## Background

A builder of furniture lines staples backs and bottoms onto wooden frames. It needs a compressed-air stapling unit with a magazine for glued strips, bolted nose down to a station or gantry. Stations now stop whenever a strip runs out. The line builder buys on a yearly contract, and its customers' fitters do the service.

## Goals

- Drive staples with legs of 12 to 22 mm into softwood that resists with 400 N, at up to 750 a minute.
- Hold at least 900 staples with 22 mm legs, refilled by hand. Stapling goes on while strips change, and the line is warned with at least 150 staples left.
- Reach the floor of a groove 10 mm wide and 8 mm deep. Workpiece edges up to 14 mm high pass under the rest of the unit.
- A fitter clears a jam with hex keys, with the unit still on its mount.

## Constraints

- 200 units a year, at a works cost of at most €1,900.
- At most 550 mm long, 90 mm wide and 450 mm high, and 3.6 kg empty.
- Staples: crown 5.8 mm, wire 1.05 x 1.4 mm, 84 to a strip of 117.6 mm.
- Air: 5 to 6 bar, 7 at most, with oil mist, from a 12 x 8 mm hose.
- Control: 24 V DC, PNP outputs of 0.5 A, a 12-pin M12 cable, and a guard relay in the line. With the guard open, no single electrical fault may fire the unit.
- Mount: two M6 bolts 30 mm apart, one above the other, with 9 mm centring sleeves, on an arm 20 mm wide that comes down from above.
- A hand may lean on the magazine with 100 N. Wood dust is always present.
- The maker has lathes, mills, grinders, laser cutting, a press brake and printers, and regular suppliers for castings, mouldings, heat treatment, coatings, springs and electronics.

The designer's answer:

Positions are from the nose tip: x rearward, y across, z up.

## Decisions

**1. What one shot needs.** A 22 mm leg against 400 N takes 0.022 x 400 = 8.8 J. At 750 a minute a cycle lasts 60/750 = 80 ms. Each shot also uses 1.4 mm of strip, so 17.5 mm a second must arrive at the nose.

**2. Strips stacked, not in line.** Nine hundred staples in one row measure 900 x 1.4 = 1,260 mm, more than twice the permitted length. I stack the strips one on another above a short track. Twelve strips with 22 mm legs need 264 mm and hold 1,008 staples. The pocket is 122.5 mm long. A strip of the longest legs measures 119.6 mm across its corners, so it can tip without wedging.

**3. The pusher's cylinder beside the rail.** A steel pusher with the section of a strip straddles the track's core, feeds the lowest strip and carries the stack on its back. It has to withdraw clear of the pocket, which takes a 145 mm stroke. Its cylinder body is 191 mm long; in line behind the pusher it would make the unit over 650 mm long. It therefore lies beside the rail under the magazine and pulls through a dog. At 6 bar it pulls 0.6 x π/4 x (10² − 4²) = 40 N. Stack and follower weigh about 6.8 N, which at a friction of 0.3 on two faces costs 4 N.

**4. A second feeder for the change of strips.** With the pusher alone, every change would stop the line. Withdrawing 140 mm at 400 mm/s takes 0.35 s, the drop 0.07 s and the new strip's advance 0.1 s: with the valves' delay about 0.6 s, or eight shots. So a pawl steps in behind the old strip's last staple, and a cylinder of 20 mm stroke carries that strip on for about ten shots, or 0.8 s. The pawl works at z 42.5, where even 12 mm legs reach. Its carriage runs on two 5 mm rods, 38 mm apart. The strip's push lies 12.5 mm beside the cylinder: 40 x 12.5 = 0.5 N·m, or 37 N on bushes 13.5 mm apart, shared by both rods.

**5. A 30 mm driver with stored return air.** The crown lies at z 51 and the blade rests 2 mm above it, so the stroke is 53 mm. A 30 mm bore gives 0.6 x 707 = 424 N at 6 bar. I estimate a blow of 10 J, still to be tested. A 25 mm bore has 69 % of the area and would give about 7 J, too little. A return spring would need its solid length under the piston and a taller head. Instead, air passes ten ports under a rubber check band late in the stroke, fills a chamber, and lifts the piston again. I expect it back after 50 ms.

**6. Air kept beside the bore.** A shot sweeps 707 x 53 mm = 37 cm³ in about 3 ms. Through the 8 mm hose that would mean some 250 m/s. So head and valve block share a reservoir, which opens to the main valve by a window of 145 mm², of which the cap's pilot leaves about 117 mm² open. A small solenoid valve shifts a trigger stem, and this vents the room above the main valve. The solenoid valve is closed at rest, so a lost signal doesn't fire.

**7. A nose that opens.** Two plates of case-hardened 16MnCr5 form a channel of 5.9 x 1.5 mm round a 5.7 x 1.3 mm blade of O1 tool steel. The front plate is held by four screws and comes off to clear a jam, 2.5 mm forwards from its dowels and then down past the base screws' heads. The tip is 8.6 mm wide, for the 10 mm groove. The counterbores of its upper screws keep a wall of only 0.8 mm in a plate 26 mm wide. A case deeper than 0.4 mm would harden this wall right through, and it could crack, so the case depth there must be settled before release.

**8. Stopping a blank shot.** At 7 bar about 12 J must be absorbed. A polyurethane bumper gives about 4 mm, so the peak is roughly 2 x 12/0.004 = 6 kN. Metal meets at 5 mm. The steel base plate under the bumper passes this load to four M4 screws, at most 1.7 kN each.

**9. A track that steel staples don't wear out.** The strips ride on a 3 mm core of 450 HB wear steel. Two hard anodised aluminium rails stand 6.2 mm apart, 0.2 mm off the crown on each side. Next to the nose, the feeder's cheek takes the near rail's place.

**10. A magazine that takes a hand.** The back plate has a slot for the follower's keel, closed at both ends by bridges. Brackets hold the magazine to the rail, and a stay ties its front edge to the valve block, so that a push doesn't twist the rail. A clip parks the follower with its foot at z 360. Strips go in over the guides, which end at z 334.

**11. Milled stock and bought cylinders.** A casting tool for the head, at perhaps €20,000, would add €100 to each unit in the first year. At 200 a year I mill head, block and rails from stock, and buy cylinders, valves and sensors. Only the bumper gets a mould.

**12. Valves and wires on the far side.** Four 1 W valves and a small board sit on the block under a sheet cover. One harness runs to the M12 socket beside the magazine. The pawl's two tubes hang in loops from the block's rear, so that they follow the carriage. The fire coil's live side comes from a PNP output, and its return has a pin of its own through the guard relay.

## Making

- Milled 6061: head, cap, block, rails, feeder parts, spacers, follower. Bores that must line up are cut in one set-up.
- Milled steel: base plate and pusher. The nose plates are milled soft, case-hardened and ground.
- Turned: sleeve, piston, top ring, main valve, trigger parts and pawl. The sleeve's bore is ground after its ports are cut, which removes their burrs.
- Laser-cut: core, blade, blade seal, guides, back plate, flag and glide pad. The rail cover and valve cover are also bent.
- Moulded: bumper. Printed: grip.

## Assembly and service

1. Press in the bumper; fit sleeve, then piston with blade.
2. Fit base plate with blade seal and rear nose plate over the blade's tip, then the front nose plate.
3. Add top ring, main valve and cap. Screw on the finished valve block, and tighten the cap last, so that both rear faces are flush.
4. Build the rail with pusher, feeder and cylinders; join it to nose, head and block.
5. Fit stay, magazine, connector box and board. Connect tubes and leads, then close the valve cover.
6. Test for leaks and fire into wood.

The valve cover comes off two screws without unplugging the harness.

## Check against the brief

- **22 mm legs:** to be tested at 6 bar (10 J estimated against 8.8). Missed at 5 bar, where I expect 8.5 J.
- **750 a minute:** to be tested at 6 bar; missed with 22 mm legs at 5 bar. Return air left at this rate lowers the blow to about 8.8 J at 6 bar with a 10 ms pulse, so the longest staples have no reserve. At 5 bar it leaves 8.8 x 0.85 = 7.5 J. Both misses call for a 35 mm bore in a wider head before release: 7.5 x (35/30)² = 10.2 J if valve and air chambers grow with it, still to be tested. Bumper and base screws must then stand 12 x 1.36 = 16 J at 7 bar. None of this is in the model yet: it still has the 30 mm bore, with the head, valve, air chambers, bumper and base screws that go with it.
- **Capacity:** met, 1,008 staples with 22 mm legs.
- **Stapling through a strip change:** to be tested; 0.6 s needed, about 0.8 s available.
- **Warning:** met; at its lowest setting the sensor trips at the latest with two 22 mm strips, 168 staples against the 150 asked, in the stack.
- **Groove:** met, 8.6 mm wide over the lowest 8 mm.
- **Edges underneath:** met; the lowest part, the feeder's carriage, is at z 16.5, above the 14 mm edges.
- **Jam clearing:** met, four screws from the front, with over 4 mm free under the tip for the plate to drop.
- **Size:** met, 484 x 74 x 405 mm with the parking clip, against 550 x 90 x 450 mm.
- **Mass:** met with the 30 mm bore; the design value is 2.9 kg, and the pieces add up to about 3.2 kg of the 3.6 kg allowed. That leaves 0.4 kg for the wider head, still to be checked.
- **Hose, cable and staples:** met, by a 12 x 8 mm elbow, a 12-pin M12 socket and a 122.5 mm pocket.
- **Air at 7 bar:** to be pressure-tested.
- **Oil mist:** met for mineral oil, which NBR, acetal and polyurethane withstand.
- **Wood dust:** to be tested.
- **100 N on the magazine:** to be tested.
- **Guard open:** met, provided the line wires the coil's return through its relay and keeps the fire output off while the guard is open.
- **Mount:** met for the 20 mm arm, if it ends at most 9 mm below the lower bolt, above the feeder's tubes. The valve cover stands 24 mm proud of the mounting face and begins 11.5 mm behind the bolts, so a wide plate won't fit.
- **Cost:** not costed, so the €1,900 isn't shown; pieces and assembly must be priced at 200 a year before release. Stock material, bought cylinders and a single mould serve it.

design.py (build123d, millimetres) builds the pieces and their assembly, and ends with product, the parts list, where each made piece names the folder of its shop programs. Its other words: bodies: what moves as one, the first standing still; joins: how the copies of a body hold; joints: a tree, each at 0 in the pose drawn; holds_by: the pair that keeps a setting, or hand, or load; stops: copies that meet at the end of a range; springs: their two ends; cables: drawn only; order: each copy with the way it comes from, and how far; show: about six seconds of the product at work; stands: false if it is held, hung or bolted down; mounted: what a wall, door or bench holds; comes_out: pulls right out; bends: pressed aside as the other moves; digs: goes into the ground; yearly: how many are made in a year; spec: the ratings, loads, sizes and flows of such a product; aside: pushed off its place meanwhile; drives: what moves each axis; tools: tool points with their payload. Part 1 of 4:

FILE: design.py
"""Pneumatic stapling unit with a high strip magazine.

The datum is the nose tip on the blade's axis: x runs rearward along the rail, y across it, z up.
Milled pieces share this datum, since they share their hole patterns; turned, cut and bought pieces lie on their own axis.
"""
import math
from typing import NamedTuple

from build123d import *


X, Y, Z = Vector(1, 0, 0), Vector(0, 1, 0), Vector(0, 0, 1)
STANDING = (Align.CENTER, Align.CENTER, Align.MIN)
HANGING = (Align.CENTER, Align.CENTER, Align.MAX)
SIDES = (-1, 1)
CUT = Mode.SUBTRACT

# ---------------------------------------------------------------- standards
PITCH = {2: 0.4, 2.5: 0.45, 3: 0.5, 4: 0.7, 5: 0.8, 6: 1}
CLEARANCE = {2: 2.4, 2.5: 2.9, 3: 3.4, 4: 4.5, 6: 6.6}
CAP_HEAD = {2: (3.8, 1.5), 3: (5.5, 2.5), 4: (7, 3)}  # ISO 4762: head, key
SUNK_HEAD = 2.24  # ISO 10642: head over thread
WASHER_T = 0.8  # ISO 7089 M4
G18, G18_PITCH = 9.728, 0.907  # ISO 228 G1/8
G14, G14_PITCH = 13.157, 1.337  # ISO 228 G1/4
DRILL_POINT = 118
LEAD = 0.4  # lead-in chamfer of fitted bores
PLAY = 0.1  # taken off what slides or slips into a bore
GROOVE = {1: 1.3, 1.5: 2, 2.5: 3.15}  # O-ring cord: width of its groove
SQUEEZE, SLIDING = 0.2, 0.14  # of O-rings that stand still, and that move
TIGHT, EASY = -0.02, 0.03  # reamed holes that grip a pin, or slip over it
FACE_CORD, FACE_DEEP, FACE_LAND = 1.5, 1.15, 1  # O-rings in a face that is bolted metal to metal: cord, groove's depth, land inside it

# ---------------------------------------------------------------- staples
CROWN, WIRE, STAPLE_PITCH, STAPLE_BEND = 5.8, 1.05, 1.4, 1.3
LEG, LONGEST_LEG = 11.5, 22  # the strips that are loaded, and the longest that track and nose take
STRIP_STAPLES, FED_STAPLES, STACKED = 84, 66, 19  # a strip of the longest legs measures 119.6 across its corners, and tips freely in the pocket
CROWN_Z = 51  # top of the strip that lies on the core
TRACK = 3.1  # half the width of track and magazine pocket
CHANNEL_W, CHANNEL_X0, CHANNEL_X1 = 5.9, -0.75, 0.75  # drive channel
SILL_Z, SILL_ANGLE, FUNNEL_D, ENTRY = 22.5, 15, 7.2, 0.5  # ramp that leads the legs into it, its mouth for the blade, chamfer where the strip enters

# ---------------------------------------------------------------- head
HEAD_Y, HEAD_FRONT, HEAD_REAR = 21, -22, 39
HEAD_Z0, HEAD_KNEE, HEAD_Z1, HEAD_LEAN, CAP_Z1 = 70, 128, 163.5, 4, 177.5
FACET_X, FACET_Y = 3.7, 2
MOUNT_X, MOUNT_ZS, MOUNT_SEAT, MOUNT_DEEP = 27.5, (77.5, 107.5), 12, 5  # two M6 bolts, 30 apart
CENTRING_D, CENTRING_DEEP = 9, 2.1  # H7 seats of the 9 mm centring sleeves that locate the head on the host's bracket
BORE, STROKE = 30, 53
BUMPER_BORE, FOOT_BORE, PORT_BORE, BAND_BORE, TOP_BORE, CAP_BORE = 28, 33, 35, 36, 37, 38
FOOT_Z, PORT_Z, BAND_Z, TOP_BORE_Z, SLEEVE_TOP, CAP_BORE_Z = 81, 82.5, 91, 101, 147, 151  # where each bore ends
ROOM_Y, ROOM_R, WINDOW_R, WINDOW_FLOOR = 10, 5.5, 3.2, 14  # air rooms between head and valve block, and their windows into the bore
RETURN_ZS, RETURN_FLOOR, RETURN_WINDOW_TOP = (PORT_Z, 102), 20.5, 92  # the bore stays whole behind the check band
RESERVOIR_NEAR, RESERVOIR_KNEE, RESERVOIR_FOOT, RESERVOIR_ZS = -16.5, 130, -5, (113, 158.5)
RESERVOIR_FLOORS, WINDOW_NEAR, WINDOW_Z0 = (24, 21), -12, 151.5  # the window of 145 mm2 opens straight onto the main valve
CAP_SPOTS = [(x, s * 15.5) for x in (-16.5, 20) for s in SIDES]
CAP_SEAT = 4.5
PILOT_Z, PILOT_RING_Z, LEG_W, LEG_BORE, LEG_FLOAT = 157, 159.7, 6, 31, 0.2  # the cap's pilot in the head, its O-ring, and two legs that keep the top ring down
STEM_BORE, STEM_CEILING = 14, 175
PILOT_ROOM, PILOT_BOSS, PILOT_CEILING = 25, 17, 168
PILOT_WAY, PILOT_D, EXHAUST_WAY, EXHAUST_D = (9, 168), 3.5, (-6.5, 172), 5.5  # y, z

# ---------------------------------------------------------------- base and nose
BASE_Z, BASE_FRONT, BASE_REAR, BASE_Y, SPIGOT = 65, -17, 19.5, 19, 1.5
BASE_SPOTS = [(x, s * 14) for x in (-12, 15.3) for s in SIDES]
LUG_X, LUG_Y = 11.5, 12.5  # the base plate's lug behind the nose
BLEED_D, BLEED_Z = 3, (BASE_Z + HEAD_Z0) / 2  # lets the spent return air out rearward, as fast as the blade seal's slot passes it
ROOF_Z = CROWN_Z + 0.3  # underside of all that roofs the track
NOSE_Y, NOSE_FRONT, NOSE_REAR, NOSE_STEP = 13, -5.7, 4.5, 49
TIP_Y, TIP_FRONT, TIP_REAR, TIP_Z = 4.3, -3.6, 2.6, 13
NOSE_FLANGE, NOSE_SEAT, NOSE_WAIST, NOSE_RIB, NOSE_SHOULDER, SCALLOP_Z = -3, 3, 12.2, 5.7, 25, 32.5
NOSE_SCREW_Y, NOSE_DOWEL_Z, NOSE_UPPER_Z, NOSE_LOWER_Z = 9, 61.8, 55.3, 28.8
NOSE_SEAT_D, NOSE_SEAT_WALL = 8, 0.8  # counterbores of the upper screws, DIN 974-1 for M4
NOSE_ROOT = 0.5  # radius at the foot of counterbores and scallops, against cracks in the quench
NOSE_UPPER_Y = NOSE_Y - NOSE_SEAT_WALL - NOSE_SEAT_D / 2  # a little inside the other holes, so that the counterbores keep their wall

# ---------------------------------------------------------------- driver and main valve
SEAL_SIZE, SEAL_R, SEAL_T, SEAL_PLAY, SEAL_SLOT = (22, 14), 4, 1, 0.15, 1.7
BUMPER_D, BUMPER_HOLE, BUMPER_Z, BUMPER_TOP = BUMPER_BORE + 0.3, 15, HEAD_Z0 + SPIGOT, 86
# A blank shot at 7 bar presses the bumper in by about 4; it may give 5 before metal meets.
PISTON_Z, PISTON_T, PISTON_BOSS, PISTON_NECK, PISTON_RING_Z = BUMPER_TOP + STROKE, 8, 12, 8.5, 3.75
PISTON_FIT, VALVE_FIT, STEM_FIT = BORE - 0.2, BORE - 0.3, STEM_BORE - 0.2  # with room for the hard coats, and for acetal that is warm and damp
BLADE_W, BLADE_T, BLADE_HEAD, BLADE_SLIT, BLADE_TIP = 5.7, 1.3, 10, 1.4, 0.5
BLADE_L, BLADE_PIN_DROP, PIN_D, PIN_L = PISTON_Z - STROKE - 1, 4.5, 3, 12
SLEEVE_L, CHECK_Z, CHECK_PORTS, FOOT_PORTS, FOOT_PORT_W, FOOT_PORT_H = SLEEVE_TOP - FOOT_Z, 15.5, 10, 3, 12, 4
BAND_D, BAND_T, BAND_W, BAND_GROOVE, BAND_RIB, BAND_RIB_W = 32, 1, 4, 4.6, 35.2, 1.2  # check band as it sits; lifted against the bore, it still lies 0.6 inside its ribs
RING_L, RING_WEB, RING_THROAT, SEAT_T, STOP_BORE = CAP_BORE_Z - SLEEVE_TOP, 1.5, 20, 1.5, 23
SEAT_Z = SLEEVE_TOP + SEAT_T + RING_WEB
VALVE_Z, VALVE_LIFT = SEAT_Z + SEAT_T, 3
VALVE_SKIRT, VALVE_SHOULDER, VALVE_L, VALVE_POCKET, VALVE_POCKET_Z = 5, 8.8, 18.5, 22, 2.3  # the pocket leaves the spring room to swell as it closes
PAD_D, PAD_T = 13.5, 2
EXHAUST_LIP, LIP_H = 12, 1.5  # the stem seals at its rim, so that the open valve is nearly balanced and its spring shuts it
VALVE_SPRING = dict(wire=1.6, outer=20.8, active_coils=3, free_length=32, fitted_length=14.2)

# ---------------------------------------------------------------- valve block
BLOCK_X0, BLOCK_X1, NOTCH_X, NOTCH_Z = HEAD_REAR, 90, 65, 94
BLOCK_UPPER = [(-16, 171.5), (16, 171.5), (-16, 117.5), (16, 141)]  # y, z of its screws
BLOCK_LOWER = [(-16, 88), (16, 88)]
BLOCK_DOWELS, BLOCK_DOWEL_D, BLOCK_DOWEL_L = [(-16.5, 100), (16.5, 153)], 4, 12
UPPER_SEAT, LOWER_SEAT = 9, 4
TANK_Z0, TANK_FLOOR, BLOCK_RETURN_ZS, BLOCK_RETURN_FLOOR = 111, 76, (74.5, 104), 61.5  # its share of reservoir and return chamber
PILOT_SEAL, EXHAUST_SEAL = 4, 6  # bores of the O-rings round the two ways into the cap
STAY_T, STAY_FOOT, STAY_X1, STAY_SEAT = 10, 10, 123, 4.5  # stay between block and magazine
STAY_FOOT_ZS, STAY_TONGUES, STAY_TOP = (99, 147), [(74, 92), (106, 120.5)], 156.5
STAY_DOWEL_ZS, STAY_DOWEL_L, STAY_DOWEL_IN = (109.5, 153), 10, 4.5
TRIGGER_Y, TRIGGER_Z, TRIGGER_STROKE = 4, 166.5, 3
THROAT_X, CHAMBER_X, CAGE_X, CAGE_NOSE_X, PLUG_CORE_X, PLUG_X = 51.7, 54.5, 61.5, 65.5, 79.4, 84
THROAT_D, CHAMBER_D, SPRING_ROOM, SIGNAL_D, CAGE_NOSE, CAGE_D, CAGE_LEAD, CAGE_STEP = 5, 9.5, 8, 9, 11, 12, 0.25, 4.5
STEM_X, STEM_PISTON = THROAT_X + TRIGGER_STROKE, (21.8, 26.6)
TRIGGER_SPRING = dict(wire=0.6, outer=6.6, active_coils=6, free_length=15, fitted_length=10.5)
RISER, EXPANDER_D, EXPANDER_L = (46, TRIGGER_Y), 4, 4  # x, y of the trigger's supply, and the plug in its mouth, which its ball spreads into the wall
GALLERY, GALLERY_Z0, VENT = (83, -8), 124, (68.5, -3)  # x, y of the exhaust gallery, and of the trigger's vent into it
DRAIN, DRAIN_WAY_Y = (75.8, 16), 16.5  # x, y of the second exhaust, which serves the feeder's and the pusher's valve
GALLERY_PLUG, DRAIN_PLUG, CORE_PLUG_T = 7, 5, 1.6  # core plugs in the exhausts' mouths, set in with sealant
SILENCER = (-12, 141)  # y, z
INLET, INLET_DROP = (77.5, 2), 12.5
PORT_PITCH, WAY_D, SOLENOID_W, SOLENOID_H, SOLENOID_HALF, COIL_L = 6, 2.5, 10, 10, 13, 13  # 10 mm valves with one exhaust port
SOLENOID_HOLES = [(-PORT_PITCH, -3), (PORT_PITCH, 3)]
FIRE_PITCH, FIRE_HALF, FIRE_COIL = 5.5, 7, 11.5
FIRE_HOLES = [(-FIRE_PITCH / 2, 3), (FIRE_PITCH / 2, -3)]
FIRE_INSET = 0.6  # the block's two outer ways lie this far inside the valve's ports, so that its gasket covers their mouths
PAWL_PORT_Y, PUSHER_PORT_Y, PUSHER_PORT_XS = -1.5, -14, (70, 85.5)
FEED_OUTLETS = (5.4, 8.8)  # heights of the feeder valve's barbs


def on_block(x, z, along):
    """A valve's seat on the far face of the block; its coil points the way `along`."""
    return Plane((x, HEAD_Y, z), x_dir=along, z_dir=Y)


PUSHER_VALVE, PAWL_VALVE, FEED_VALVE = on_block(INLET[0], 104.5, -X), on_block(85, 123, Z), on_block(46.5, 124, Z)
FIRE_VALVE = on_block(81.5, 156.4, Z)

# ---------------------------------------------------------------- board and valve cover
BOARD_X, BOARD_Z, BOARD_W, BOARD_H, BOARD_T, BOARD_R, BOARD_HOLES = 64, 140, 30, 60, 1.6, 1, (-19, 8)
POST_LONG, POST_SHORT, POST_STUD = 15, 6, 6
BOARD_Y = HEAD_Y + POST_LONG
HOOD_T, HOOD_R, HOOD_Y = 1, 1, BOARD_Y + BOARD_T + POST_SHORT
HOOD_X0, HOOD_X1, HOOD_Z0, HOOD_Z1, HOOD_DEEP = BLOCK_X0, 94, 97, CAP_Z1, 23.4
HOOD_GATE, HOOD_GATE_DEEP, GROMMET, GROMMET_HOLE, GROMMET_SLOT = 72, 15.5, (35, 140), 9, 6.5
POST_SPOTS = [(BOARD_X, BOARD_Z + dz) for dz in BOARD_HOLES]
COILS = {"fire": 23, "feeder": 15, "pawl": -3, "pusher": -11}  # heights of each valve's lamp and flyback diode
LAMPS, LAMP_HOLE = {"power": (-11, 23.4), **{name: (0, z) for name, z in COILS.items()}}, 2.5
LAMP_SPOTS = [(BOARD_X + x, BOARD_Z + z) for x, z in LAMPS.values()]
# sockets on the board: name, (x, z) from its middle, the way that the mouth faces, contacts
SOCKET_X, SOCKET_Z, SOCKET_PITCH = BOARD_W / 2 - 3.3, 3.3 - BOARD_H / 2, 8.6
SOCKETS = {"harness": ((SOCKET_X, 0), X, 11), "fire": ((SOCKET_X, 19), X, 2), "pusher": ((-SOCKET_X, -8), -X, 2), "feeder": ((-SOCKET_X, 15), -X, 2), "pawl": ((SOCKET_X, -14), X, 2),
           "feed monitor": ((-SOCKET_X, -17), -X, 3), "front end": ((-SOCKET_PITCH, SOCKET_Z), -Z, 3), "rear end": ((0, SOCKET_Z), -Z, 3), "level": ((SOCKET_PITCH, SOCKET_Z), -Z, 3)}

# ---------------------------------------------------------------- rail
RAIL_Z0, RIB_Z, ROW_Z, RAIL_END = 21.5, 28.5, 25, 461
CORE, CORE_END, CORE_Z = 1.5, 262, CROWN_Z - WIRE  # half thickness, rear end, top
NEAR_Y, FAR_Y = -7.1, 6.1
NEAR_X0, NEAR_TOP, NEAR_REAR_TOP = 55.7, 49.5, 54.5
PAWL_WINDOW, PAWL_SILL = (83, 124.5), 36
RECESS_XS, RECESS_DEEP, RECESS_R = (141, 256.5), 2.5, 10
SLOT_XS, SLOT_Z, SLOT_W = (279.5, 458), 34.3, 9.6
FAR_TOP, FAR_REAR_TOP, FAR_END, RIB_END, ROOF_TOP = 50, 41, 431, 446, 55.5
CHEEK_ROW, RAIL_ROW, POST_ROW = (11, 24.5, 38), (76, 167.5, 300.5, 440.5), (135, 145.2)
CHEEK_DOWELS, RAIL_DOWELS, CORE_DOWEL, BRACKET_DOWEL = (17.75, 46), (68, 268), 218, 120  # each piece of the rail is dowelled to the far rail
CORE_SLOT_W, CORE_SLOT_ROOM = PIN_D + EASY, 0.5  # the core's rear dowel stands in a slot, with this room at each end
TRACK_DOWEL_ZS, TRACK_DOWEL_L, TRACK_DOWEL_OUT = (37, 46), 10, 4  # they locate the track on the nose
PAD_XS, PAD_TOP = (251, 270), 41.5  # the far rail is thicker here, for the rear bracket's screws
SENSOR_X, SENSOR_Z = 100.5, 46  # feed monitor: it looks where each strip's tail passes, ahead of the pusher's reach
COVER_T, COVER_R, COVER_X0, COVER_X1, COVER_Z0, COVER_Z1, COVER_Y1 = 1.2, 1.2, 278, 462, 42, 57, 7
COVER_SPOTS, COVER_STEP = [(309.5, 47), (429, 47)], 54

# ---------------------------------------------------------------- front feeder
CHEEK_Y, CHEEK_FLOOR, CHEEK_X1, PILLAR_X, PILLAR_TOP = -18, -8.1, 55.5, 15.3, 58
POST_T, POST_Z0, POST_TOP = 6, 52.5, 67.5
ROD_D, ROD_Y, ROD_ZS, ROD_X0, ROD_L = 5, -14, (ROW_Z, 63), 51, 80
BUSH_D, BUSH_L = 10, 8  # plain bushes 5 x 10 x 8, one at each end of each bore, so that they take the pawl's tilt as a couple
FLAT_T, FLAT_BORE = 13.5, 10  # flat cylinders
FEED_X0, FEED_L, FEED_Z, FEED_ZS, FEED_STROKE = 17.8, 34.4, 41, (28.5, 50.5), 20
FEED_Y, FEED_PORTS, FEED_SCREWS = CHEEK_FLOOR - FLAT_T / 2, (22.3, 45.5), [(21.8, 31.7), (48.5, 31.7)]
CARRIAGE_XS, CARRIAGE_YS, CARRIAGE_ZS = (66.5, 88), (-27.5, -7.5), (16.5, 71.5)
TONGUE_X, TONGUE_ZS, NUT_SLOT_X, NUT_SLOT_W = 60.3, (35.5, 50), 75, 5.8
PAWL_X, PAWL_Z, PAWL_Y, PAWL_L, PAWL_H, PAWL_STROKE = CARRIAGE_XS[1] + FLAT_T / 2, 42.5, -8.9, 17, 28, 4
PAWL_SCREWS, PAWL_PORTS = [(-23, 32), (-12.5, 33)], [(PAWL_X + s * 3.4, -21.5) for s in SIDES]
PAWL_D, PAWL_T, PAWL_FLATS, PAWL_STUD, PAWL_ROOT, PAWL_TIP, PAWL_REACH = 7, 1.3, 6, 5.5, 3.7, 2.4, 3.1
SADDLE_XS, SADDLE_YS, SADDLE_ZS = (85.5, 100.5), (PAWL_Y + 0.2, PAWL_Y + PAWL_STROKE + PAWL_T), (36.8, 50)  # the carriage's guide for the pawl
REAR_POST_XS, FOOT_X, FOOT_ZS = (128, 137.5), 153.5, (20.5, 29.2)
HANGER_Y, HANGER_XS, HANGER_ARM_Z, HANGER_SPOTS = 19, (25, 28, 40, 62), 61, [(35, 13.5), (56, 13.5)]
TUBE_D, TUBE_Z, TUBE_HOLE = 3.2, 66, 5

# ---------------------------------------------------------------- strip pusher
PUSH_BACK, PUSH_AHEAD = 137, 8  # its travel to either side; it can bring a strip's tail 9 past the pawl
PUSH_STROKE = PUSH_BACK + PUSH_AHEAD
PUSHER_X0, PUSHER_X1, FORK_Z, FORK_W, FORK_END, TAIL_X, TAIL_Z = 112, 323, 42.5, 3.3, CORE_END + PUSH_AHEAD + 4, 290, 29.2
TOE_Z, TOE_L = 45, 14
SLIDER_XS, SLIDER_ZS, SLIDER_T, SLIDER_SCREWS, TENON_L = (296, 323.3), (26, 41.5), 3.5, (302, 316.5), 22
DOG_X0, DOG_LUG_XS, DOG_ZS, DOG_Y, DOG_SCREWS, DOG_SCREW_Z = 297, (305, 311), (41.5, 50), 8, (301.2, 318.5), 45.7
LONG_X, LONG_Y, LONG_Z = 277.5, 19, 36  # shoulder and axis of the ISO 6432 cylinder
LONG_BODY, LONG_CAP, LONG_CAP_D, LONG_TUBE, LONG_NOSE = 46 + PUSH_STROKE, 11, 15, 11.3, 12
LONG_PORTS, SWITCH_XS, SWITCH_SIZE = (LONG_X - LONG_BODY + LONG_CAP / 2, LONG_X - LONG_CAP / 2), (114, 254), 5

# ---------------------------------------------------------------- magazine
MAG_X0, MAG_X1, MAG_TOP, POCKET_XS = 110, 281, 398, (125, 247.5)
GUIDE_T, GUIDE_Z0, GUIDE_TOP, WINDOW_XS, GUIDE_R = 1.2, 51.5, 334, (139, 232), 15
GUIDE_XS, GUIDE_ZS = (114.5, 275.5), [91.8 + 70.5 * k for k in range(4)]
SPACER_ZS = (197, 288, 383.5)
KEEL_X, KEEL_SLOT, KEEL_W, KEEL_ZS, KEEL_PADS = 192.5, 2.5, 2.2, (56.5, 387.5), [(6, 11), (16, 19), (24, 27)]
RUN_OUT = 0.3  # depth of the groove above the slot: the bridges at the slot's ends tie the back plate's halves together
FLAG_XS, FLAG_T, GLIDE_T, FLAG_SCREWS = (186, 212), 1, 1, (13.5, 21.5)
FLAG_Y = FAR_Y + 0.15 + GLIDE_T
WING_GAP, WING_CHAMFER, WING_PLAIN = 1.2, 1.5, 4.5  # the wings keep off the spacers, and slip in behind the guides
STOP_SPOT, STOP_GROOVE = (217.5, 387.5), 14
CLIP_X, CLIP_W, CLIP_T, CLIP_R, CLIP_SCREW_Z, CLIP_NOTCH, CLIP_NOTCH_Z = 157.5, 8.5, 0.6, 2.4, 364, 11, 383.5
CLIP_FOOT, CLIP_LEGS, CLIP_BENDS = 358, (28.5, 8.1, 6, 9), (50, -90, 40)  # lengths between the corners of its midline, and the turns there
LEVEL_X, LEVEL_W, LEVEL_T, LEVEL_ZS, LEVEL_HOLES = 218, 8, 4, (94, 322.5), [115 + 10 * k for k in range(5)]  # sensor rail
FOLLOWER_Z, FOLLOWER_H, FOLLOWER_XS, FOLLOWER_Y = CROWN_Z + STACKED * LEG, 38, (141.5, 229), -10.5
GRIP_X, GRIP_SIZE, GRIP_H, GRIP_FOOT, GRIP_SCREWS = 184.5, 36, 15, 2, (-10, 10)
GRIP_RIB_X, GRIP_RIB_W, GRIP_RIB_L = -11.5, 7, 29
BRACKET_T, BRACKET_TOP, FRONT_BRACKET_XS, REAR_BRACKET_XS = 5, 86, (112, 151), (250, 283.5)
REAR_SUNK = [(256.5, 27), (256.5, 37), (267, 36)]
FRONT_FIX, REAR_FIX = [(117.5, z) for z in (57, 66.5)], [(264, z) for z in (60, 79)]
STAY_FIX = [(117.5, z) for z in (83, 113)]
STAY_SPOTS, STAY_DOWELS = ([(FAR_Y + STAY_T / 2, z) for z in zs] for zs in (STAY_FOOT_ZS, STAY_DOWEL_ZS))
BOX_SIZE, BOX_Y0, BOX_ZS, BOX_WALL, BOX_FLOOR = 28, -18, (211.5, 257.7), 2, 7
BOX_X, BOX_Y = MAG_X0 - BOX_SIZE / 2, BOX_Y0 + BOX_SIZE / 2
BOX_FIX, BOX_LUG = [(117.5, z) for z in (220, 249)], 123
LID_SIZE, LID_T, LID_SCREW = 27, 2, 10.2
LID_SPOTS = [(BOX_X + a * LID_SCREW, BOX_Y + b * LID_SCREW) for a in SIDES for b in SIDES]
GLAND_THREAD, GLAND_PITCH, GLAND_L, HARNESS_D = 20, 1.5, 23, 6


# ================================================================ features
class Holes(NamedTuple):
    """A group of like holes: `spots` are their mouths, `way` leads into the piece, `deep` is the depth at full size."""
    kind: str  # drill, flat, ream, bore, tap or sink
    d: float
    spots: list
    way: Vector
    deep: float
    through: bool = False
    pitch: float = 0
    core: float = 0  # depth of the smaller drilled hole, if it goes further
    lead: float = 0

    @property
    def drill(self):
        return round(round((self.d - self.pitch) / 0.05) * 0.05, 2) if self.kind == "tap" else round(self.d - 0.2, 1) if self.kind == "ream" else self.d


def drilled(d, spots, way, deep):
    return Holes("drill", d, spots, way, deep)


def pierced(d, spots, way, deep):
    return Holes("drill", d, spots, way, deep, through=True)


def counterbored(d, spots, way, deep, lead=0):
    return Holes("flat", d, spots, way, deep, lead=lead)


def countersunk(screw, spots, way):
    return Holes("sink", SUNK_HEAD * screw, spots, way, SUNK_HEAD * screw / 2)


def reamed(d, spots, way, deep, through=True):
    return Holes("ream", d, spots, way, deep, through, core=0 if through else deep + 0.6, lead=LEAD)


def bored(d, spots, way, deep, through=False, lead=LEAD):
    return Holes("bore", d, spots, way, deep, through, lead=lead)


def tapped(d, spots, way, deep, through=False, pitch=0, core=0):
    pitch = pitch or PITCH[d]
    return Holes("tap", d, spots, way, deep, through, pitch, core or (0 if through else round(deep + 2 * pitch, 1)))


def point_length(d):
    return d / 2 / math.tan(math.radians(DRILL_POINT / 2))


def add_holes(table):
    for h in table:
        with Locations(*[Plane(spot, z_dir=h.way).location for spot in h.spots]):
            if h.kind == "sink":
                Cone(h.d / 2, 0, h.deep, align=STANDING, mode=CUT)
                continue
            Cylinder(h.d / 2, h.deep, align=STANDING, mode=CUT)
            if h.lead:
                Cone(h.d / 2 + h.lead, h.d / 2 - h.lead, 2 * h.lead, align=STANDING, mode=CUT)
            if h.core:
                Cylinder(h.drill / 2, h.core, align=STANDING, mode=CUT)
            if not h.through and h.kind in ("drill", "ream", "tap"):
                with Locations((0, 0, h.core or h.deep)):
                    Cone(h.drill / 2, 0, point_length(h.drill), align=STANDING, mode=CUT)


def at_x(x, spots):
    return [(x, y, z) for y, z in spots]


def at_y(y, spots):
    return [(x, y, z) for x, z in spots]


def at_z(z, spots):
    return [(x, y, z) for x, y in spots]


def row(y, xs):
    """Mouths on the row of screws along the rail's foot."""
    return [(x, y, ROW_Z) for x in xs]


def nose_pair(x, z, y=NOSE_SCREW_Y):
    return [(x, s * y, z) for s in SIDES]


def upper_nose_pair(x):
    return nose_pair(x, NOSE_UPPER_Z, NOSE_UPPER_Y)


def across(x):
    return Plane.YZ.offset(x)


def side(y):
    return Plane.XZ.offset(-y)


def level(z):
    return Plane.XY.offset(z)


def profile(plane, *corners):
    """A sketch through corners (u, v) or (u, v, radius)."""
    with BuildSketch(plane) as sketch:
        Polygon(*[c[:2] for c in corners], align=None)
        for c in corners:
            if len(c) > 2 and c[2]:
                fillet(sketch.vertices().sort_by_distance((*c[:2], 0))[0], c[2])
    return sketch.sketch


def rectangle(us, vs, radius=0):
    return (us[0], vs[0], radius), (us[1], vs[0], radius), (us[1], vs[1], radius), (us[0], vs[1], radius)


def panel(plane, us, vs, radius=0):
    return profile(plane, *rectangle(us, vs, radius))


def widened(plane, corners, by):
    with BuildSketch(plane) as sketch:
        add(profile(Plane.XY, *corners))
        offset(amount=by)
    return sketch.sketch


def slot(plane, start, end, width):
    """A sketch of a slot that reaches from start to end, round ends included."""
    span = Vector(end) - Vector(start)
    with BuildSketch(plane) as sketch:
        with Locations(Vector(start) + span / 2):
            SlotOverall(span.length, width, rotation=math.degrees(math.atan2(span.Y, span.X)))
    return sketch.sketch


def both_sides(*corners):
    """The corners of one half, and those of its mirror image."""
    return [*corners, *[(-c[0], *c[1:]) for c in reversed(corners)]]


def slab(xs, ys, zs, mode=Mode.ADD):
    with Locations((sum(xs) / 2, sum(ys) / 2, sum(zs) / 2)):
        Box(abs(xs[1] - xs[0]), abs(ys[1] - ys[0]), abs(zs[1] - zs[0]), mode=mode)


def disc(d, z0, z1, mode=Mode.ADD, at=(0, 0)):
    with Locations((*at, z0)):
        Cylinder(d / 2, z1 - z0, align=STANDING, mode=mode)


def hexagon(flats, z0, z1, mode=Mode.ADD):
    with BuildSketch(level(z0)) as sketch:
        RegularPolygon(flats / 2, 6, major_radius=False)
    extrude(sketch.sketch, z1 - z0, mode=mode)


class Turned(NamedTuple):
    """A turned shape: outside and inside as (diameter, z) with z rising, grooves as (root diameter, z, width)."""
    outside: list
    inside: list = []
    grooves: list = []


def add_turned(shape):
    inside = shape.inside or [(0, shape.outside[0][1]), (0, shape.outside[-1][1])]
    revolve(profile(Plane.XZ, *[(d / 2, z) for d, z in shape.outside + inside[::-1]]), Axis.Z)
    rim = max(d for d, _ in shape.outside) / 2 + 1
    for root, z, width in shape.grooves:
        revolve(panel(Plane.XZ, (root / 2, rim), (z, z + width)), Axis.Z, mode=CUT)


def ring_groove(bore, cord, z, squeeze=SQUEEZE):
    """The groove for an O-ring that seals in `bore`."""
    return round(bore - 2 * cord * (1 - squeeze), 1), z, GROOVE[cord]


def groove_middle(groove):
    return groove[1] + groove[2] / 2


def round_the_axis(count, d, z):
    """Mouths and ways of holes that lead in from a diameter."""
    ways = [X.rotate(Axis.Z, 360 * k / count) for k in range(count)]
    return [([tuple(way * (d / 2) + Z * z)], -way) for way in ways]


# ================================================================ head
def head_plan(front, rear):
    return [(front, -HEAD_Y + FACET_Y), (front + FACET_X, -HEAD_Y), (rear, -HEAD_Y), (rear, HEAD_Y), (front + FACET_X, HEAD_Y), (front, HEAD_Y - FACET_Y)]


def reservoir(z0, near=RESERVOIR_NEAR):
    """Corners (y, z) of the reservoir; its lower near corner gives way to a screw, and to the O-ring that passes it."""
    top, knee = RESERVOIR_ZS[1], z0 + (RESERVOIR_KNEE - z0) * (near - RESERVOIR_FOOT) / (RESERVOIR_NEAR - RESERVOIR_FOOT)
    return [(*corner, ROOM_R) for corner in ((RESERVOIR_FOOT, z0), (ROOM_Y, z0), (ROOM_Y, top), (near, top), (near, knee))]


MOUNT_SPOTS = [(MOUNT_X, z) for z in MOUNT_ZS]
HEAD_ROOMS = [  # corners and floor
    (reservoir(RESERVOIR_ZS[0]), RESERVOIR_FLOORS[0]),
    (reservoir(RESERVOIR_ZS[0], WINDOW_NEAR), RESERVOIR_FLOORS[1]),
    (rectangle((WINDOW_NEAR, ROOM_Y), (WINDOW_Z0, RESERVOIR_ZS[1]), WINDOW_R), WINDOW_FLOOR),
    (rectangle((-ROOM_Y, ROOM_Y), RETURN_ZS, ROOM_R), RETURN_FLOOR),
    (rectangle((-ROOM_Y, ROOM_Y), (RETURN_ZS[0], RETURN_WINDOW_TOP), WINDOW_R), WINDOW_FLOOR),
]
BODY_HOLES = [
    bored(CAP_BORE, [(0, 0, HEAD_Z1)], -Z, HEAD_Z1 - CAP_BORE_Z, lead=0.7),  # the O-rings of sleeve and top ring pass the window here without squeeze
    bored(TOP_BORE, [(0, 0, CAP_BORE_Z)], -Z, CAP_BORE_Z - TOP_BORE_Z),
    counterbored(BAND_BORE, [(0, 0, TOP_BORE_Z)], -Z, TOP_BORE_Z - BAND_Z),
    counterbored(PORT_BORE, [(0, 0, BAND_Z)], -Z, BAND_Z - PORT_Z),  # joins all of the sleeve's foot ports to the return chamber
    bored(FOOT_BORE, [(0, 0, PORT_Z)], -Z, PORT_Z - FOOT_Z, lead=0),
    bored(BUMPER_BORE, [(0, 0, HEAD_Z0)], Z, FOOT_Z - HEAD_Z0, through=True),
    tapped(4, at_z(HEAD_Z1, CAP_SPOTS), -Z, 11.5),
    tapped(4, at_z(HEAD_Z0, BASE_SPOTS + HANGER_SPOTS[:1]), Z, 8.2),
    tapped(4, at_x(HEAD_REAR, BLOCK_UPPER[2:] + BLOCK_LOWER), -X, 9.3),
    reamed(BLOCK_DOWEL_D + TIGHT, at_x(HEAD_REAR, BLOCK_DOWELS), -X, BLOCK_DOWEL_L / 2, through=False),
    pierced(CLEARANCE[6], at_y(-HEAD_Y, MOUNT_SPOTS), Y, 2 * HEAD_Y),
    bored(CENTRING_D, at_y(HEAD_Y, MOUNT_SPOTS), -Y, CENTRING_DEEP),
]


def make_head_body():
    lean = Vector(HEAD_LEAN, 0, HEAD_Z0 - HEAD_KNEE)
    with BuildPart() as body:
        extrude(profile(level(HEAD_KNEE), *head_plan(HEAD_FRONT, HEAD_REAR)), HEAD_Z1 - HEAD_KNEE, Z)
        extrude(profile(level(HEAD_KNEE), *head_plan(HEAD_FRONT, 0)), lean.length, lean.normalized())  # the front leans back towards the nose
        slab((0, HEAD_REAR), (-HEAD_Y, HEAD_Y), (HEAD_Z0, HEAD_KNEE))
        for corners, floor in HEAD_ROOMS:
            extrude(profile(across(floor), *corners), HEAD_REAR - floor, X, mode=CUT)
        # seats of the mounting bolts; the lower one runs out at the underside
        with Locations(Plane((MOUNT_X, -HEAD_Y, MOUNT_ZS[1]), z_dir=Y)):
            Cylinder(MOUNT_SEAT / 2, MOUNT_DEEP, align=STANDING, mode=CUT)
        extrude(slot(side(-HEAD_Y), (MOUNT_X, HEAD_Z0 - MOUNT_SEAT), (MOUNT_X, MOUNT_ZS[0] + MOUNT_SEAT / 2), MOUNT_SEAT), MOUNT_DEEP, Y, mode=CUT)
        add_holes(BODY_HOLES)
    return body.part


CAP_PILOT = Turned([(CAP_BORE - PLAY, PILOT_Z), (CAP_BORE - PLAY, HEAD_Z1)], grooves=[ring_groove(CAP_BORE, 1.5, PILOT_RING_Z)])
CAP_HOLES = [
    bored(BORE, [(0, 0, PILOT_Z)], Z, HEAD_Z1 - PILOT_Z),
    bored(STEM_BORE, [(0, 0, HEAD_Z1)], Z, STEM_CEILING - HEAD_Z1),
    pierced(CLEARANCE[4], at_z(CAP_Z1, CAP_SPOTS), -Z, CAP_Z1 - HEAD_Z1),
    counterbored(8, at_z(CAP_Z1, CAP_SPOTS), -Z, CAP_SEAT),
    drilled(PILOT_D, at_x(HEAD_REAR, [PILOT_WAY]), -X, 33),
    drilled(EXHAUST_D, at_x(HEAD_REAR, [EXHAUST_WAY]), -X, HEAD_REAR + 2),
    tapped(4, at_x(HEAD_REAR, BLOCK_UPPER[:2]), -X, 9.3),
]


def make_cap():
    """Bears on the head metal to metal; its pilot centres it, seals it, and holds both bores of the main valve."""
    with BuildPart() as cap:
        revolve(panel(Plane.XZ, (LEG_BORE / 2, (CAP_BORE - PLAY) / 2), (CAP_BORE_Z + LEG_FLOAT, PILOT_Z)), Axis.Z)
        for s in SIDES:  # two legs stay, and air passes between them
            slab((s * LEG_W / 2, s * CAP_BORE), (-CAP_BORE, CAP_BORE), (CAP_BORE_Z, PILOT_Z), CUT)
        add_turned(CAP_PILOT)
        extrude(profile(level(HEAD_Z1), *head_plan(HEAD_FRONT, HEAD_REAR)), CAP_Z1 - HEAD_Z1, Z)
        revolve(panel(Plane.XZ, (PILOT_BOSS / 2, PILOT_ROOM / 2), (HEAD_Z1, PILOT_CEILING)), Axis.Z, mode=CUT)  # pilot room and spring seat
        add_holes(CAP_HOLES)
    return cap.part


def on_seat(seat, spots, height=0):
    return [tuple(seat.from_local_coords((u, v, height))) for u, v in spots]


OUTLETS, SUPPLY, EXHAUST = [(s * 1.5 * PORT_PITCH, 0) for s in SIDES], [(-PORT_PITCH / 2, 0)], [(PORT_PITCH / 2, 0)]
FIRE_PORTS = [(k * FIRE_PITCH, 0) for k in (-1, 0, 1)]
FIRE_EXHAUST, FIRE_SUPPLY, FIRE_SIGNAL = on_seat(FIRE_VALVE, [(k * (FIRE_PITCH - FIRE_INSET), 0) for k in (-1, 0, 1)])
SOLENOID_SEATS = (PUSHER_VALVE, PAWL_VALVE, FEED_VALVE)
PAWL_OUTLETS = [(BLOCK_X1, PAWL_PORT_Y, z) for _, _, z in on_seat(PAWL_VALVE, OUTLETS)]
PUSHER_OUTLETS = [(x, PUSHER_PORT_Y, NOTCH_Z) for x in PUSHER_PORT_XS]
TRIGGER = [(TRIGGER_Y, TRIGGER_Z)]
DRAIN_WAY = (DRAIN_WAY_Y, on_seat(FEED_VALVE, EXHAUST)[0][2] - 1)
TANK, BLOCK_RETURN = reservoir(TANK_Z0), rectangle((-ROOM_Y, ROOM_Y), BLOCK_RETURN_ZS, ROOM_R)


def valve_screws(height=0):
    return [p for seat in SOLENOID_SEATS for p in on_seat(seat, SOLENOID_HOLES, height)] + on_seat(FIRE_VALVE, FIRE_HOLES, height)


BLOCK_HOLES = [
    # screws
    pierced(CLEARANCE[4], at_x(BLOCK_X0, BLOCK_UPPER), X, BLOCK_X1 - UPPER_SEAT - BLOCK_X0),
    pierced(CLEARANCE[4], at_x(BLOCK_X0, BLOCK_LOWER), X, NOTCH_X - LOWER_SEAT - BLOCK_X0),
    counterbored(7.5, at_x(BLOCK_X1, BLOCK_UPPER), -X, UPPER_SEAT),
    counterbored(7.5, at_x(NOTCH_X, BLOCK_LOWER), -X, LOWER_SEAT),
    tapped(4, at_z(HEAD_Z0, HANGER_SPOTS[1:]), Z, 8.2),
    tapped(4, at_x(BLOCK_X1, STAY_SPOTS), -X, 7.2),
    tapped(2, valve_screws(), -Y, 4.8),
    tapped(3, at_y(HEAD_Y, POST_SPOTS), -Y, 6.8, core=7.6),
    # dowels to head and stay, and seats of the O-rings round the ways into the cap
    reamed(BLOCK_DOWEL_D + EASY, at_x(BLOCK_X0, BLOCK_DOWELS), X, BLOCK_DOWEL_L / 2 + 0.5, through=False),
    reamed(PIN_D + TIGHT, at_x(BLOCK_X1, STAY_DOWELS), -X, STAY_DOWEL_IN, through=False),
    *[counterbored(bore + 2 * FACE_CORD, at_x(BLOCK_X0, [way]), X, FACE_DEEP) for bore, way in ((PILOT_SEAL, PILOT_WAY), (EXHAUST_SEAL, EXHAUST_WAY))],
    # inlet, G1/4
    tapped(G14, at_z(NOTCH_Z, [INLET]), Z, 8, pitch=G14_PITCH, core=10.5),
    drilled(8, at_z(NOTCH_Z, [INLET]), Z, 25),
    # exhaust of cylinder, trigger, fire valve and pawl's valve, to the silencer; the G1/8 port takes its taper thread
    drilled(EXHAUST_D, at_x(BLOCK_X0, [EXHAUST_WAY]), X, GALLERY[0] - BLOCK_X0),
    drilled(6.5, at_z(CAP_Z1, [GALLERY]), -Z, CAP_Z1 - GALLERY_Z0),
    drilled(5, at_z(CAP_Z1, [VENT]), -Z, CAP_Z1 - TRIGGER_Z + 2),
    counterbored(GALLERY_PLUG, at_z(CAP_Z1, [GALLERY, VENT]), -Z, CORE_PLUG_T),
    drilled(3, [FIRE_EXHAUST, *on_seat(PAWL_VALVE, EXHAUST)], -Y, HEAD_Y - GALLERY[1] - 1),
    tapped(G18, at_x(BLOCK_X1, [SILENCER]), -X, 7.5, pitch=G18_PITCH, core=9.5),
    # exhaust of the feeder's and the pusher's valve, to the small silencer in the notch
    drilled(WAY_D, on_seat(FEED_VALVE, EXHAUST) + on_seat(PUSHER_VALVE, EXHAUST), -Y, HEAD_Y - DRAIN[1]),
    drilled(4, at_x(BLOCK_X0, [DRAIN_WAY]), X, DRAIN[0] - BLOCK_X0),
    counterbored(DRAIN_PLUG, at_x(BLOCK_X0, [DRAIN_WAY]), X, CORE_PLUG_T),
    tapped(6, at_z(NOTCH_Z, [DRAIN]), Z, 5.5, core=DRAIN_WAY[1] - NOTCH_Z),
    # trigger valve: plug M14 x 1.5, cage in two steps so that no O-ring is squeezed over the vent, pilot chamber, throat, way to the reservoir
    tapped(14, at_x(BLOCK_X1, TRIGGER), -X, 8.3, pitch=1.5, core=BLOCK_X1 - PLUG_CORE_X),
    bored(CAGE_D, at_x(PLUG_CORE_X, TRIGGER), -X, PLUG_CORE_X - CAGE_NOSE_X, lead=CAGE_LEAD),
    bored(CAGE_NOSE, at_x(CAGE_NOSE_X, TRIGGER), -X, CAGE_NOSE_X - CAGE_X),
    counterbored(CHAMBER_D, at_x(CAGE_X, TRIGGER), -X, CAGE_X - CHAMBER_X),
    counterbored(THROAT_D, at_x(CHAMBER_X, TRIGGER), -X, CHAMBER_X - THROAT_X, lead=LEAD),
    drilled(4, at_x(THROAT_X, TRIGGER), -X, THROAT_X - RISER[0]),
    drilled(3, at_z(CAP_Z1, [RISER]), -Z, CAP_Z1 - RESERVOIR_ZS[1] + 1),
    reamed(EXPANDER_D + TIGHT, at_z(CAP_Z1, [RISER]), -Z, EXPANDER_L, through=False),
    drilled(PILOT_D, at_x(BLOCK_X0, [PILOT_WAY]), X, 20),
    # supplies and outlets of the solenoid valves
    drilled(WAY_D, [FIRE_SIGNAL, *on_seat(FEED_VALVE, SUPPLY)], -Y, 14),
    drilled(WAY_D, [FIRE_SUPPLY, *on_seat(PAWL_VALVE, SUPPLY), *on_seat(PUSHER_VALVE, SUPPLY)], -Y, HEAD_Y - INLET[1]),
    drilled(4, [(TANK_FLOOR, 3, FIRE_SUPPLY[2] - 0.4)], X, 5.5),
    drilled(4, [(TANK_FLOOR, 3, on_seat(PAWL_VALVE, SUPPLY)[0][2])], X, 8),
    drilled(3, on_seat(PAWL_VALVE, OUTLETS), -Y, HEAD_Y - PAWL_PORT_Y + 1),
    drilled(3.7, on_seat(PUSHER_VALVE, OUTLETS), -Y, HEAD_Y - PUSHER_PORT_Y),
    tapped(3, PAWL_OUTLETS, -X, 3.8, core=5),
    tapped(5, PUSHER_OUTLETS, Z, 5.5, core=10),
]


def make_valve_block():
    """Bears on head and cap metal to metal, with an O-ring round each opening."""
    with BuildPart() as block:
        outline = (BLOCK_X0, HEAD_Z0), (NOTCH_X, HEAD_Z0), (NOTCH_X, NOTCH_Z), (BLOCK_X1, NOTCH_Z), (BLOCK_X1, CAP_Z1), (BLOCK_X0, CAP_Z1)
        extrude(profile(side(-HEAD_Y), *outline), 2 * HEAD_Y, Y)
        for corners, floor in ((TANK, TANK_FLOOR), (BLOCK_RETURN, BLOCK_RETURN_FLOOR)):
            extrude(widened(across(BLOCK_X0), corners, FACE_LAND + GROOVE[FACE_CORD]), FACE_DEEP, X, mode=CUT)  # groove
            extrude(widened(across(BLOCK_X0), corners, FACE_LAND), FACE_DEEP, X)  # land
            extrude(profile(across(BLOCK_X0), *corners), floor - BLOCK_X0, X, mode=CUT)
        add_holes(BLOCK_HOLES)
    return block.part


SEAL_Z = BUMPER_Z - SEAL_T - PLAY
BASE_HOLES = [
    pierced(8, [(0, 0, SEAL_Z)], -Z, SEAL_Z - BASE_Z),
    pierced(CLEARANCE[4], at_z(HEAD_Z0, BASE_SPOTS), -Z, HEAD_Z0 - BASE_Z),
    tapped(4, upper_nose_pair(LUG_X), -X, LUG_X - NOSE_REAR, through=True),
    reamed(PIN_D + TIGHT, nose_pair(LUG_X, NOSE_DOWEL_Z), -X, LUG_X - NOSE_REAR),
    pierced(BLEED_D, [(BASE_REAR, 0, BLEED_Z)], -X, BASE_REAR),
]


def seal_outline(plane, play=0):
    return panel(plane, *[(-size / 2 - play, size / 2 + play) for size in SEAL_SIZE], SEAL_R + play)


def make_base_plate():
    with BuildPart() as base:
        plan = (BASE_FRONT, -BASE_Y + FACET_Y), (BASE_FRONT + FACET_X, -BASE_Y), (BASE_REAR, -BASE_Y), (BASE_REAR, BASE_Y), (BASE_FRONT + FACET_X, BASE_Y), (BASE_FRONT, BASE_Y - FACET_Y)
        extrude(profile(level(BASE_Z), *plan), HEAD_Z0 - BASE_Z, Z)
        disc(BUMPER_BORE - PLAY, HEAD_Z0, HEAD_Z0 + SPIGOT)
        chamfer(base.edges().group_by(Axis.Z)[-1], 0.3)
        extrude(seal_outline(level(SEAL_Z), SEAL_PLAY), BUMPER_Z - SEAL_Z, Z, mode=CUT)  # keeps the blade seal's slot in line with the channel
        slab((NOSE_REAR, LUG_X), (-LUG_Y, LUG_Y), (ROOF_Z, BASE_Z))
        chamfer(base.edges().group_by(Axis.Z)[0], ENTRY)
        add_holes(BASE_HOLES)
    return base.part


def nose_holes(x, t):
    return [pierced(CLEARANCE[4], upper_nose_pair(x), X, t), pierced(CLEARANCE[3], nose_pair(x, NOSE_LOWER_Z), X, t), reamed(PIN_D + EASY, nose_pair(x, NOSE_DOWEL_Z), X, t)]


FRONT_NOSE_HOLES = nose_holes(NOSE_FRONT, CHANNEL_X0 - NOSE_FRONT)
TRACK_DOWELS = [(-NOSE_SCREW_Y, z) for z in TRACK_DOWEL_ZS]
REAR_NOSE_HOLES = nose_holes(CHANNEL_X0, NOSE_REAR - CHANNEL_X0) + [reamed(PIN_D + EASY, at_x(NOSE_REAR, TRACK_DOWELS), -X, NOSE_REAR - CHANNEL_X0)]
FUNNEL = Holes("sink", FUNNEL_D, [(0, 0, BASE_Z)], -Z, FUNNEL_D / 2)
SILL_RUN = CROWN_Z - LONGEST_LEG - SILL_Z
SILL = (CHANNEL_X1, SILL_Z), (CHANNEL_X1 + SILL_RUN * math.tan(math.radians(SILL_ANGLE)), SILL_Z + SILL_RUN)
NOSE_KNEE = (NOSE_FRONT + 0.3, 27)  # where the front plate starts to thin


def make_front_nose_plate():
    with BuildPart() as scallops:  # they leave a rib down the middle, and seats for the lower screws
        corners = (NOSE_Y + 2, SCALLOP_Z), (NOSE_RIB, SCALLOP_Z, 3.2), (NOSE_RIB, NOSE_SHOULDER, 10), (TIP_Y - 0.5, TIP_Z - 2, 20), (TIP_Y - 0.5, -1), (NOSE_Y + 2, -1)
        extrude(profile(across(NOSE_FRONT), *corners), NOSE_FLANGE - NOSE_FRONT, X)
        fillet(scallops.edges().group_by(Axis.X)[-1], NOSE_ROOT)
        mirror(about=Plane.XZ)
    with BuildPart() as counterbores:
        with Locations(*[Plane(spot, z_dir=X) for spot in upper_nose_pair(NOSE_FRONT)]):
            Cylinder(NOSE_SEAT_D / 2, NOSE_SEAT, align=STANDING)
        fillet(counterbores.edges().group_by(Axis.X)[-1], NOSE_ROOT)
    with BuildPart() as plate:
        outline = both_sides((NOSE_Y, BASE_Z), (NOSE_Y, NOSE_STEP), (NOSE_WAIST, NOSE_STEP), (NOSE_WAIST, NOSE_SHOULDER, 3), (TIP_Y, TIP_Z + 1, 12), (TIP_Y, 0))
        extrude(profile(across(NOSE_FRONT), *outline), CHANNEL_X0 - NOSE_FRONT, X)
        slope = (NOSE_FRONT, NOSE_STEP), (NOSE_KNEE[0], NOSE_STEP), NOSE_KNEE, (TIP_FRONT, 0), (NOSE_FRONT, 0)
        extrude(profile(side(-NOSE_Y), *slope), 2 * NOSE_Y, Y, mode=CUT)
        add([scallops.part, counterbores.part], mode=CUT)
        add_holes([*FRONT_NOSE_HOLES, FUNNEL])
    return plate.part

def make_rear_nose_plate():
    with BuildPart() as plate:
        extrude(profile(across(CHANNEL_X0), *both_sides((NOSE_Y, BASE_Z), (NOSE_Y, NOSE_SHOULDER, 3), (TIP_Y, TIP_Z, 12), (TIP_Y, 0))), NOSE_REAR - CHANNEL_X0, X)
        extrude(profile(side(-NOSE_Y), (NOSE_REAR, RAIL_Z0), (TIP_REAR, TIP_Z), (TIP_REAR, 0), (NOSE_REAR, 0)), 2 * NOSE_Y, Y, mode=CUT)
        slab((CHANNEL_X0, CHANNEL_X1), (-CHANNEL_W / 2, CHANNEL_W / 2), (0, BASE_Z), CUT)
        # the strip's way into the channel, for legs up to LONGEST_LEG
        extrude(panel(across(CHANNEL_X0), (-TRACK, TRACK), (CROWN_Z - LONGEST_LEG - 1.5, ROOF_Z), STAPLE_BEND), NOSE_REAR - CHANNEL_X0, X, mode=CUT)
        chamfer(plate.faces().sort_by(Axis.X)[-1].inner_wires().edges(), ENTRY)
        extrude(profile(side(-CHANNEL_W / 2), *SILL, (CHANNEL_X1, SILL_Z + SILL_RUN)), CHANNEL_W, Y, mode=CUT)  # a leg that trails is led back into the channel
        add_holes([*REAR_NOSE_HOLES, FUNNEL])
    return plate.part


# ================================================================ driver, main valve and trigger valve
TOP_FIT, FOOT_FIT, SLEEVE_HEAD = TOP_BORE - PLAY, FOOT_BORE - PLAY, SLEEVE_L - 7
RIB_ZS = [CHECK_Z + s * (BAND_GROOVE / 2 + BAND_RIB_W) for s in SIDES]
SLEEVE = Turned(
    [(FOOT_FIT - 2 * LEAD, 0), (FOOT_FIT, LEAD), (FOOT_FIT, RIB_ZS[0]), (BAND_RIB, RIB_ZS[0]), (BAND_RIB, SLEEVE_HEAD), (TOP_FIT - 2 * LEAD, SLEEVE_HEAD), (TOP_FIT, SLEEVE_HEAD + LEAD), (TOP_FIT, SLEEVE_L)],
    [(BORE, 0), (BORE, SLEEVE_L - 1.2), (BORE + 1, SLEEVE_L)],
    [(BAND_D, CHECK_Z - BAND_GROOVE / 2, BAND_GROOVE), (FOOT_BORE, RIB_ZS[1], SLEEVE_HEAD - RIB_ZS[1]), ring_groove(TOP_BORE, 1.5, SLEEVE_L - 4.5)])
SLEEVE_HOLES = [pierced(2, spot, way, 2) for spot, way in round_the_axis(CHECK_PORTS, FOOT_BORE, CHECK_Z)]


def make_sleeve():
    with BuildPart() as sleeve:
        add_turned(SLEEVE)
        with PolarLocations(BORE / 2, FOOT_PORTS):  # return ports at the foot
            Box(FOOT_PORT_W, FOOT_PORT_W, FOOT_PORT_H, align=STANDING, mode=CUT)
        add_holes(SLEEVE_HOLES)  # check ports under the band
    return sleeve.part


TOP_RING = Turned(
    [(TOP_FIT - 0.6, 0), (TOP_FIT, 0.3), (TOP_FIT, RING_L)],
    [(BORE, 0), (BORE, SEAT_T), (RING_THROAT, SEAT_T), (RING_THROAT, SEAT_T + RING_WEB), (BORE, SEAT_T + RING_WEB), (BORE, RING_L)],
    [ring_groove(TOP_BORE, 1.5, 1)])


def make_top_ring():
    """Carries the main valve's seat above its web, and the piston's stop beneath it."""
    with BuildPart() as ring:
        add_turned(TOP_RING)
    return ring.part


def flat_ring(outer, inner, t):
    with BuildPart() as ring:
        disc(outer, 0, t)
        if inner:
            disc(inner, 0, t, CUT)
    return ring.part


def make_seat_ring():
    return flat_ring(BORE - 0.3, RING_THROAT, SEAT_T)


def make_piston_stop():
    return flat_ring(BORE - 0.3, STOP_BORE, SEAT_T)


def make_exhaust_pad():
    return flat_ring(PAD_D, 0, PAD_T)


MAIN_VALVE = Turned(
    [(25, 0), (25, VALVE_SKIRT), (VALVE_FIT, VALVE_SKIRT), (VALVE_FIT, VALVE_SHOULDER), (STEM_FIT, VALVE_SHOULDER), (STEM_FIT, VALVE_L - LEAD), (STEM_FIT - 2 * LEAD, VALVE_L)],
    [(22, 0), (22, 0.7), (8, 0.7), (8, VALVE_L - LIP_H), (EXHAUST_LIP, VALVE_L - LIP_H), (EXHAUST_LIP, VALVE_L)],
    [ring_groove(BORE, 1.5, 5.9, SLIDING), ring_groove(STEM_BORE, 1.5, 12.7, SLIDING)])


def make_main_valve():
    with BuildPart() as valve:
        add_turned(MAIN_VALVE)
        revolve(panel(Plane.XZ, (STEM_FIT / 2, VALVE_POCKET / 2), (VALVE_POCKET_Z, VALVE_SHOULDER)), Axis.Z, mode=CUT)  # spring seat
    return valve.part


PISTON = Turned(
    [(PISTON_BOSS - 1, -PISTON_NECK), (PISTON_BOSS, 0.5 - PISTON_NECK), (PISTON_BOSS, 0), (PISTON_FIT - 2 * LEAD, 0), (PISTON_FIT, LEAD), (PISTON_FIT, PISTON_T)],
    grooves=[ring_groove(BORE, 2.5, PISTON_RING_Z, SLIDING)])
PISTON_HOLES = [Holes("ream", PIN_D + TIGHT, [(-PISTON_BOSS / 2, 0, -BLADE_PIN_DROP)], X, PISTON_BOSS, through=True)]
SLIT_TOP = -1  # the blade's head bears here


def make_piston():
    with BuildPart() as piston:
        add_turned(PISTON)
        slab((-BLADE_SLIT / 2, BLADE_SLIT / 2), (-PISTON_BOSS, PISTON_BOSS), (-PISTON_NECK, SLIT_TOP), CUT)
        add_holes(PISTON_HOLES)
    return piston.part


def make_blade():
    """Lies flat, its tip at the origin."""
    with BuildPart() as blade:
        outline = both_sides((BLADE_W / 2 - BLADE_TIP, 0), (BLADE_W / 2, BLADE_TIP), (BLADE_W / 2, BLADE_L - 7.5, 3), (BLADE_HEAD / 2, BLADE_L - 4.5, 2), (BLADE_HEAD / 2, BLADE_L))
        extrude(profile(Plane.XY, *outline), BLADE_T, Z)
        disc(PIN_D + 0.25, 0, BLADE_T, CUT, at=(0, BLADE_L - BLADE_PIN_DROP - SLIT_TOP))
    return blade.part


def make_blade_seal():
    with BuildPart() as seal:
        extrude(seal_outline(Plane.XY), SEAL_T, Z)
        slab((-SEAL_SLOT / 2, SEAL_SLOT / 2), (-TRACK, TRACK), (0, SEAL_T), CUT)
    return seal.part


BUMPER_H = BUMPER_TOP - BUMPER_Z
BUMPER = Turned([(BUMPER_D, 0), (BUMPER_D - 0.4, 7), (23, BUMPER_H)], [(BUMPER_HOLE + 1, 0), (BUMPER_HOLE, BUMPER_H)])


def make_bumper():
    """Polyurethane of 95 Shore A."""
    with BuildPart() as bumper:
        add_turned(BUMPER)
    return bumper.part


CAGE_L, NOSE_FIT, CAGE_FIT, STEM_L = PLUG_X - CAGE_X - 0.3, CAGE_NOSE - 0.05, CAGE_D - 0.05, PLUG_X - STEM_X
VENT_Z = VENT[0] - CAGE_X
TRIGGER_CAGE = Turned(
    [(NOSE_FIT - 0.6, 0), (NOSE_FIT, 0.3), (NOSE_FIT, VENT_Z + 2), (CAGE_FIT - 0.6, VENT_Z + 2), (CAGE_FIT, VENT_Z + 2.3), (CAGE_FIT, 18), (10.8, 18), (10.8, CAGE_L)],
    [(THROAT_D + 0.6, 0), (THROAT_D, 0.5), (THROAT_D, CAGE_STEP), (SPRING_ROOM, CAGE_STEP), (SPRING_ROOM, 10), (SIGNAL_D, 10.5), (SIGNAL_D, CAGE_L - LEAD), (SIGNAL_D + 0.6, CAGE_L)],
    [ring_groove(CAGE_NOSE, 1, 1.2), (9.8, VENT_Z - 2, 4), ring_groove(CAGE_D, 1, 12)])
CAGE_HOLES = [pierced(d, [(-CAGE_D / 2, 0, z)], X, CAGE_D) for d, z in ((2.5, VENT_Z), (1.5, CAGE_L - 1.8))]
STEM_D, STEM_PISTON_D = THROAT_D - PLAY, SIGNAL_D - PLAY
TRIGGER_STEM = Turned(
    [(STEM_D - 0.4, 0), (STEM_D, 0.2), (STEM_D, STEM_PISTON[0]), (STEM_PISTON_D, STEM_PISTON[0]), (STEM_PISTON_D, STEM_PISTON[1]), (4, STEM_PISTON[1]), (4, STEM_L)],
    grooves=[ring_groove(THROAT_D, 1, 1, SLIDING), ring_groove(THROAT_D, 1, 7.4, SLIDING), (3.4, 9.5, 7.5), ring_groove(SIGNAL_D, 1, STEM_PISTON[0] + 1.7, SLIDING)])


def make_trigger_cage():
    with BuildPart() as cage:
        add_turned(TRIGGER_CAGE)
        add_holes(CAGE_HOLES)  # vent and signal ports
    return cage.part


def make_trigger_stem():
    with BuildPart() as stem:
        add_turned(TRIGGER_STEM)
    return stem.part


def coil_spring(sizes):
    """The room that the spring fills as fitted"""
    return flat_ring(sizes["outer"], sizes["outer"] - 2 * sizes["wire"], sizes["fitted_length"])


def make_valve_spring():
    return coil_spring(VALVE_SPRING)


def make_trigger_spring():
    return coil_spring(TRIGGER_SPRING)


# ================================================================ rail
SLOTTED_RAIL_HOLES = [
    tapped(3, row(NEAR_Y, RAIL_ROW), Y, -CORE - NEAR_Y, through=True),
    pierced(CLEARANCE[4], row(NEAR_Y, POST_ROW), Y, -CORE - NEAR_Y),
    reamed(PIN_D + EASY, row(NEAR_Y, RAIL_DOWELS), Y, -CORE - NEAR_Y),
    pierced(CLEARANCE[3], row(NEAR_Y, [CORE_DOWEL]), Y, -CORE - NEAR_Y),
    tapped(4, at_y(NEAR_Y, COVER_SPOTS), Y, -TRACK - NEAR_Y, through=True),
]
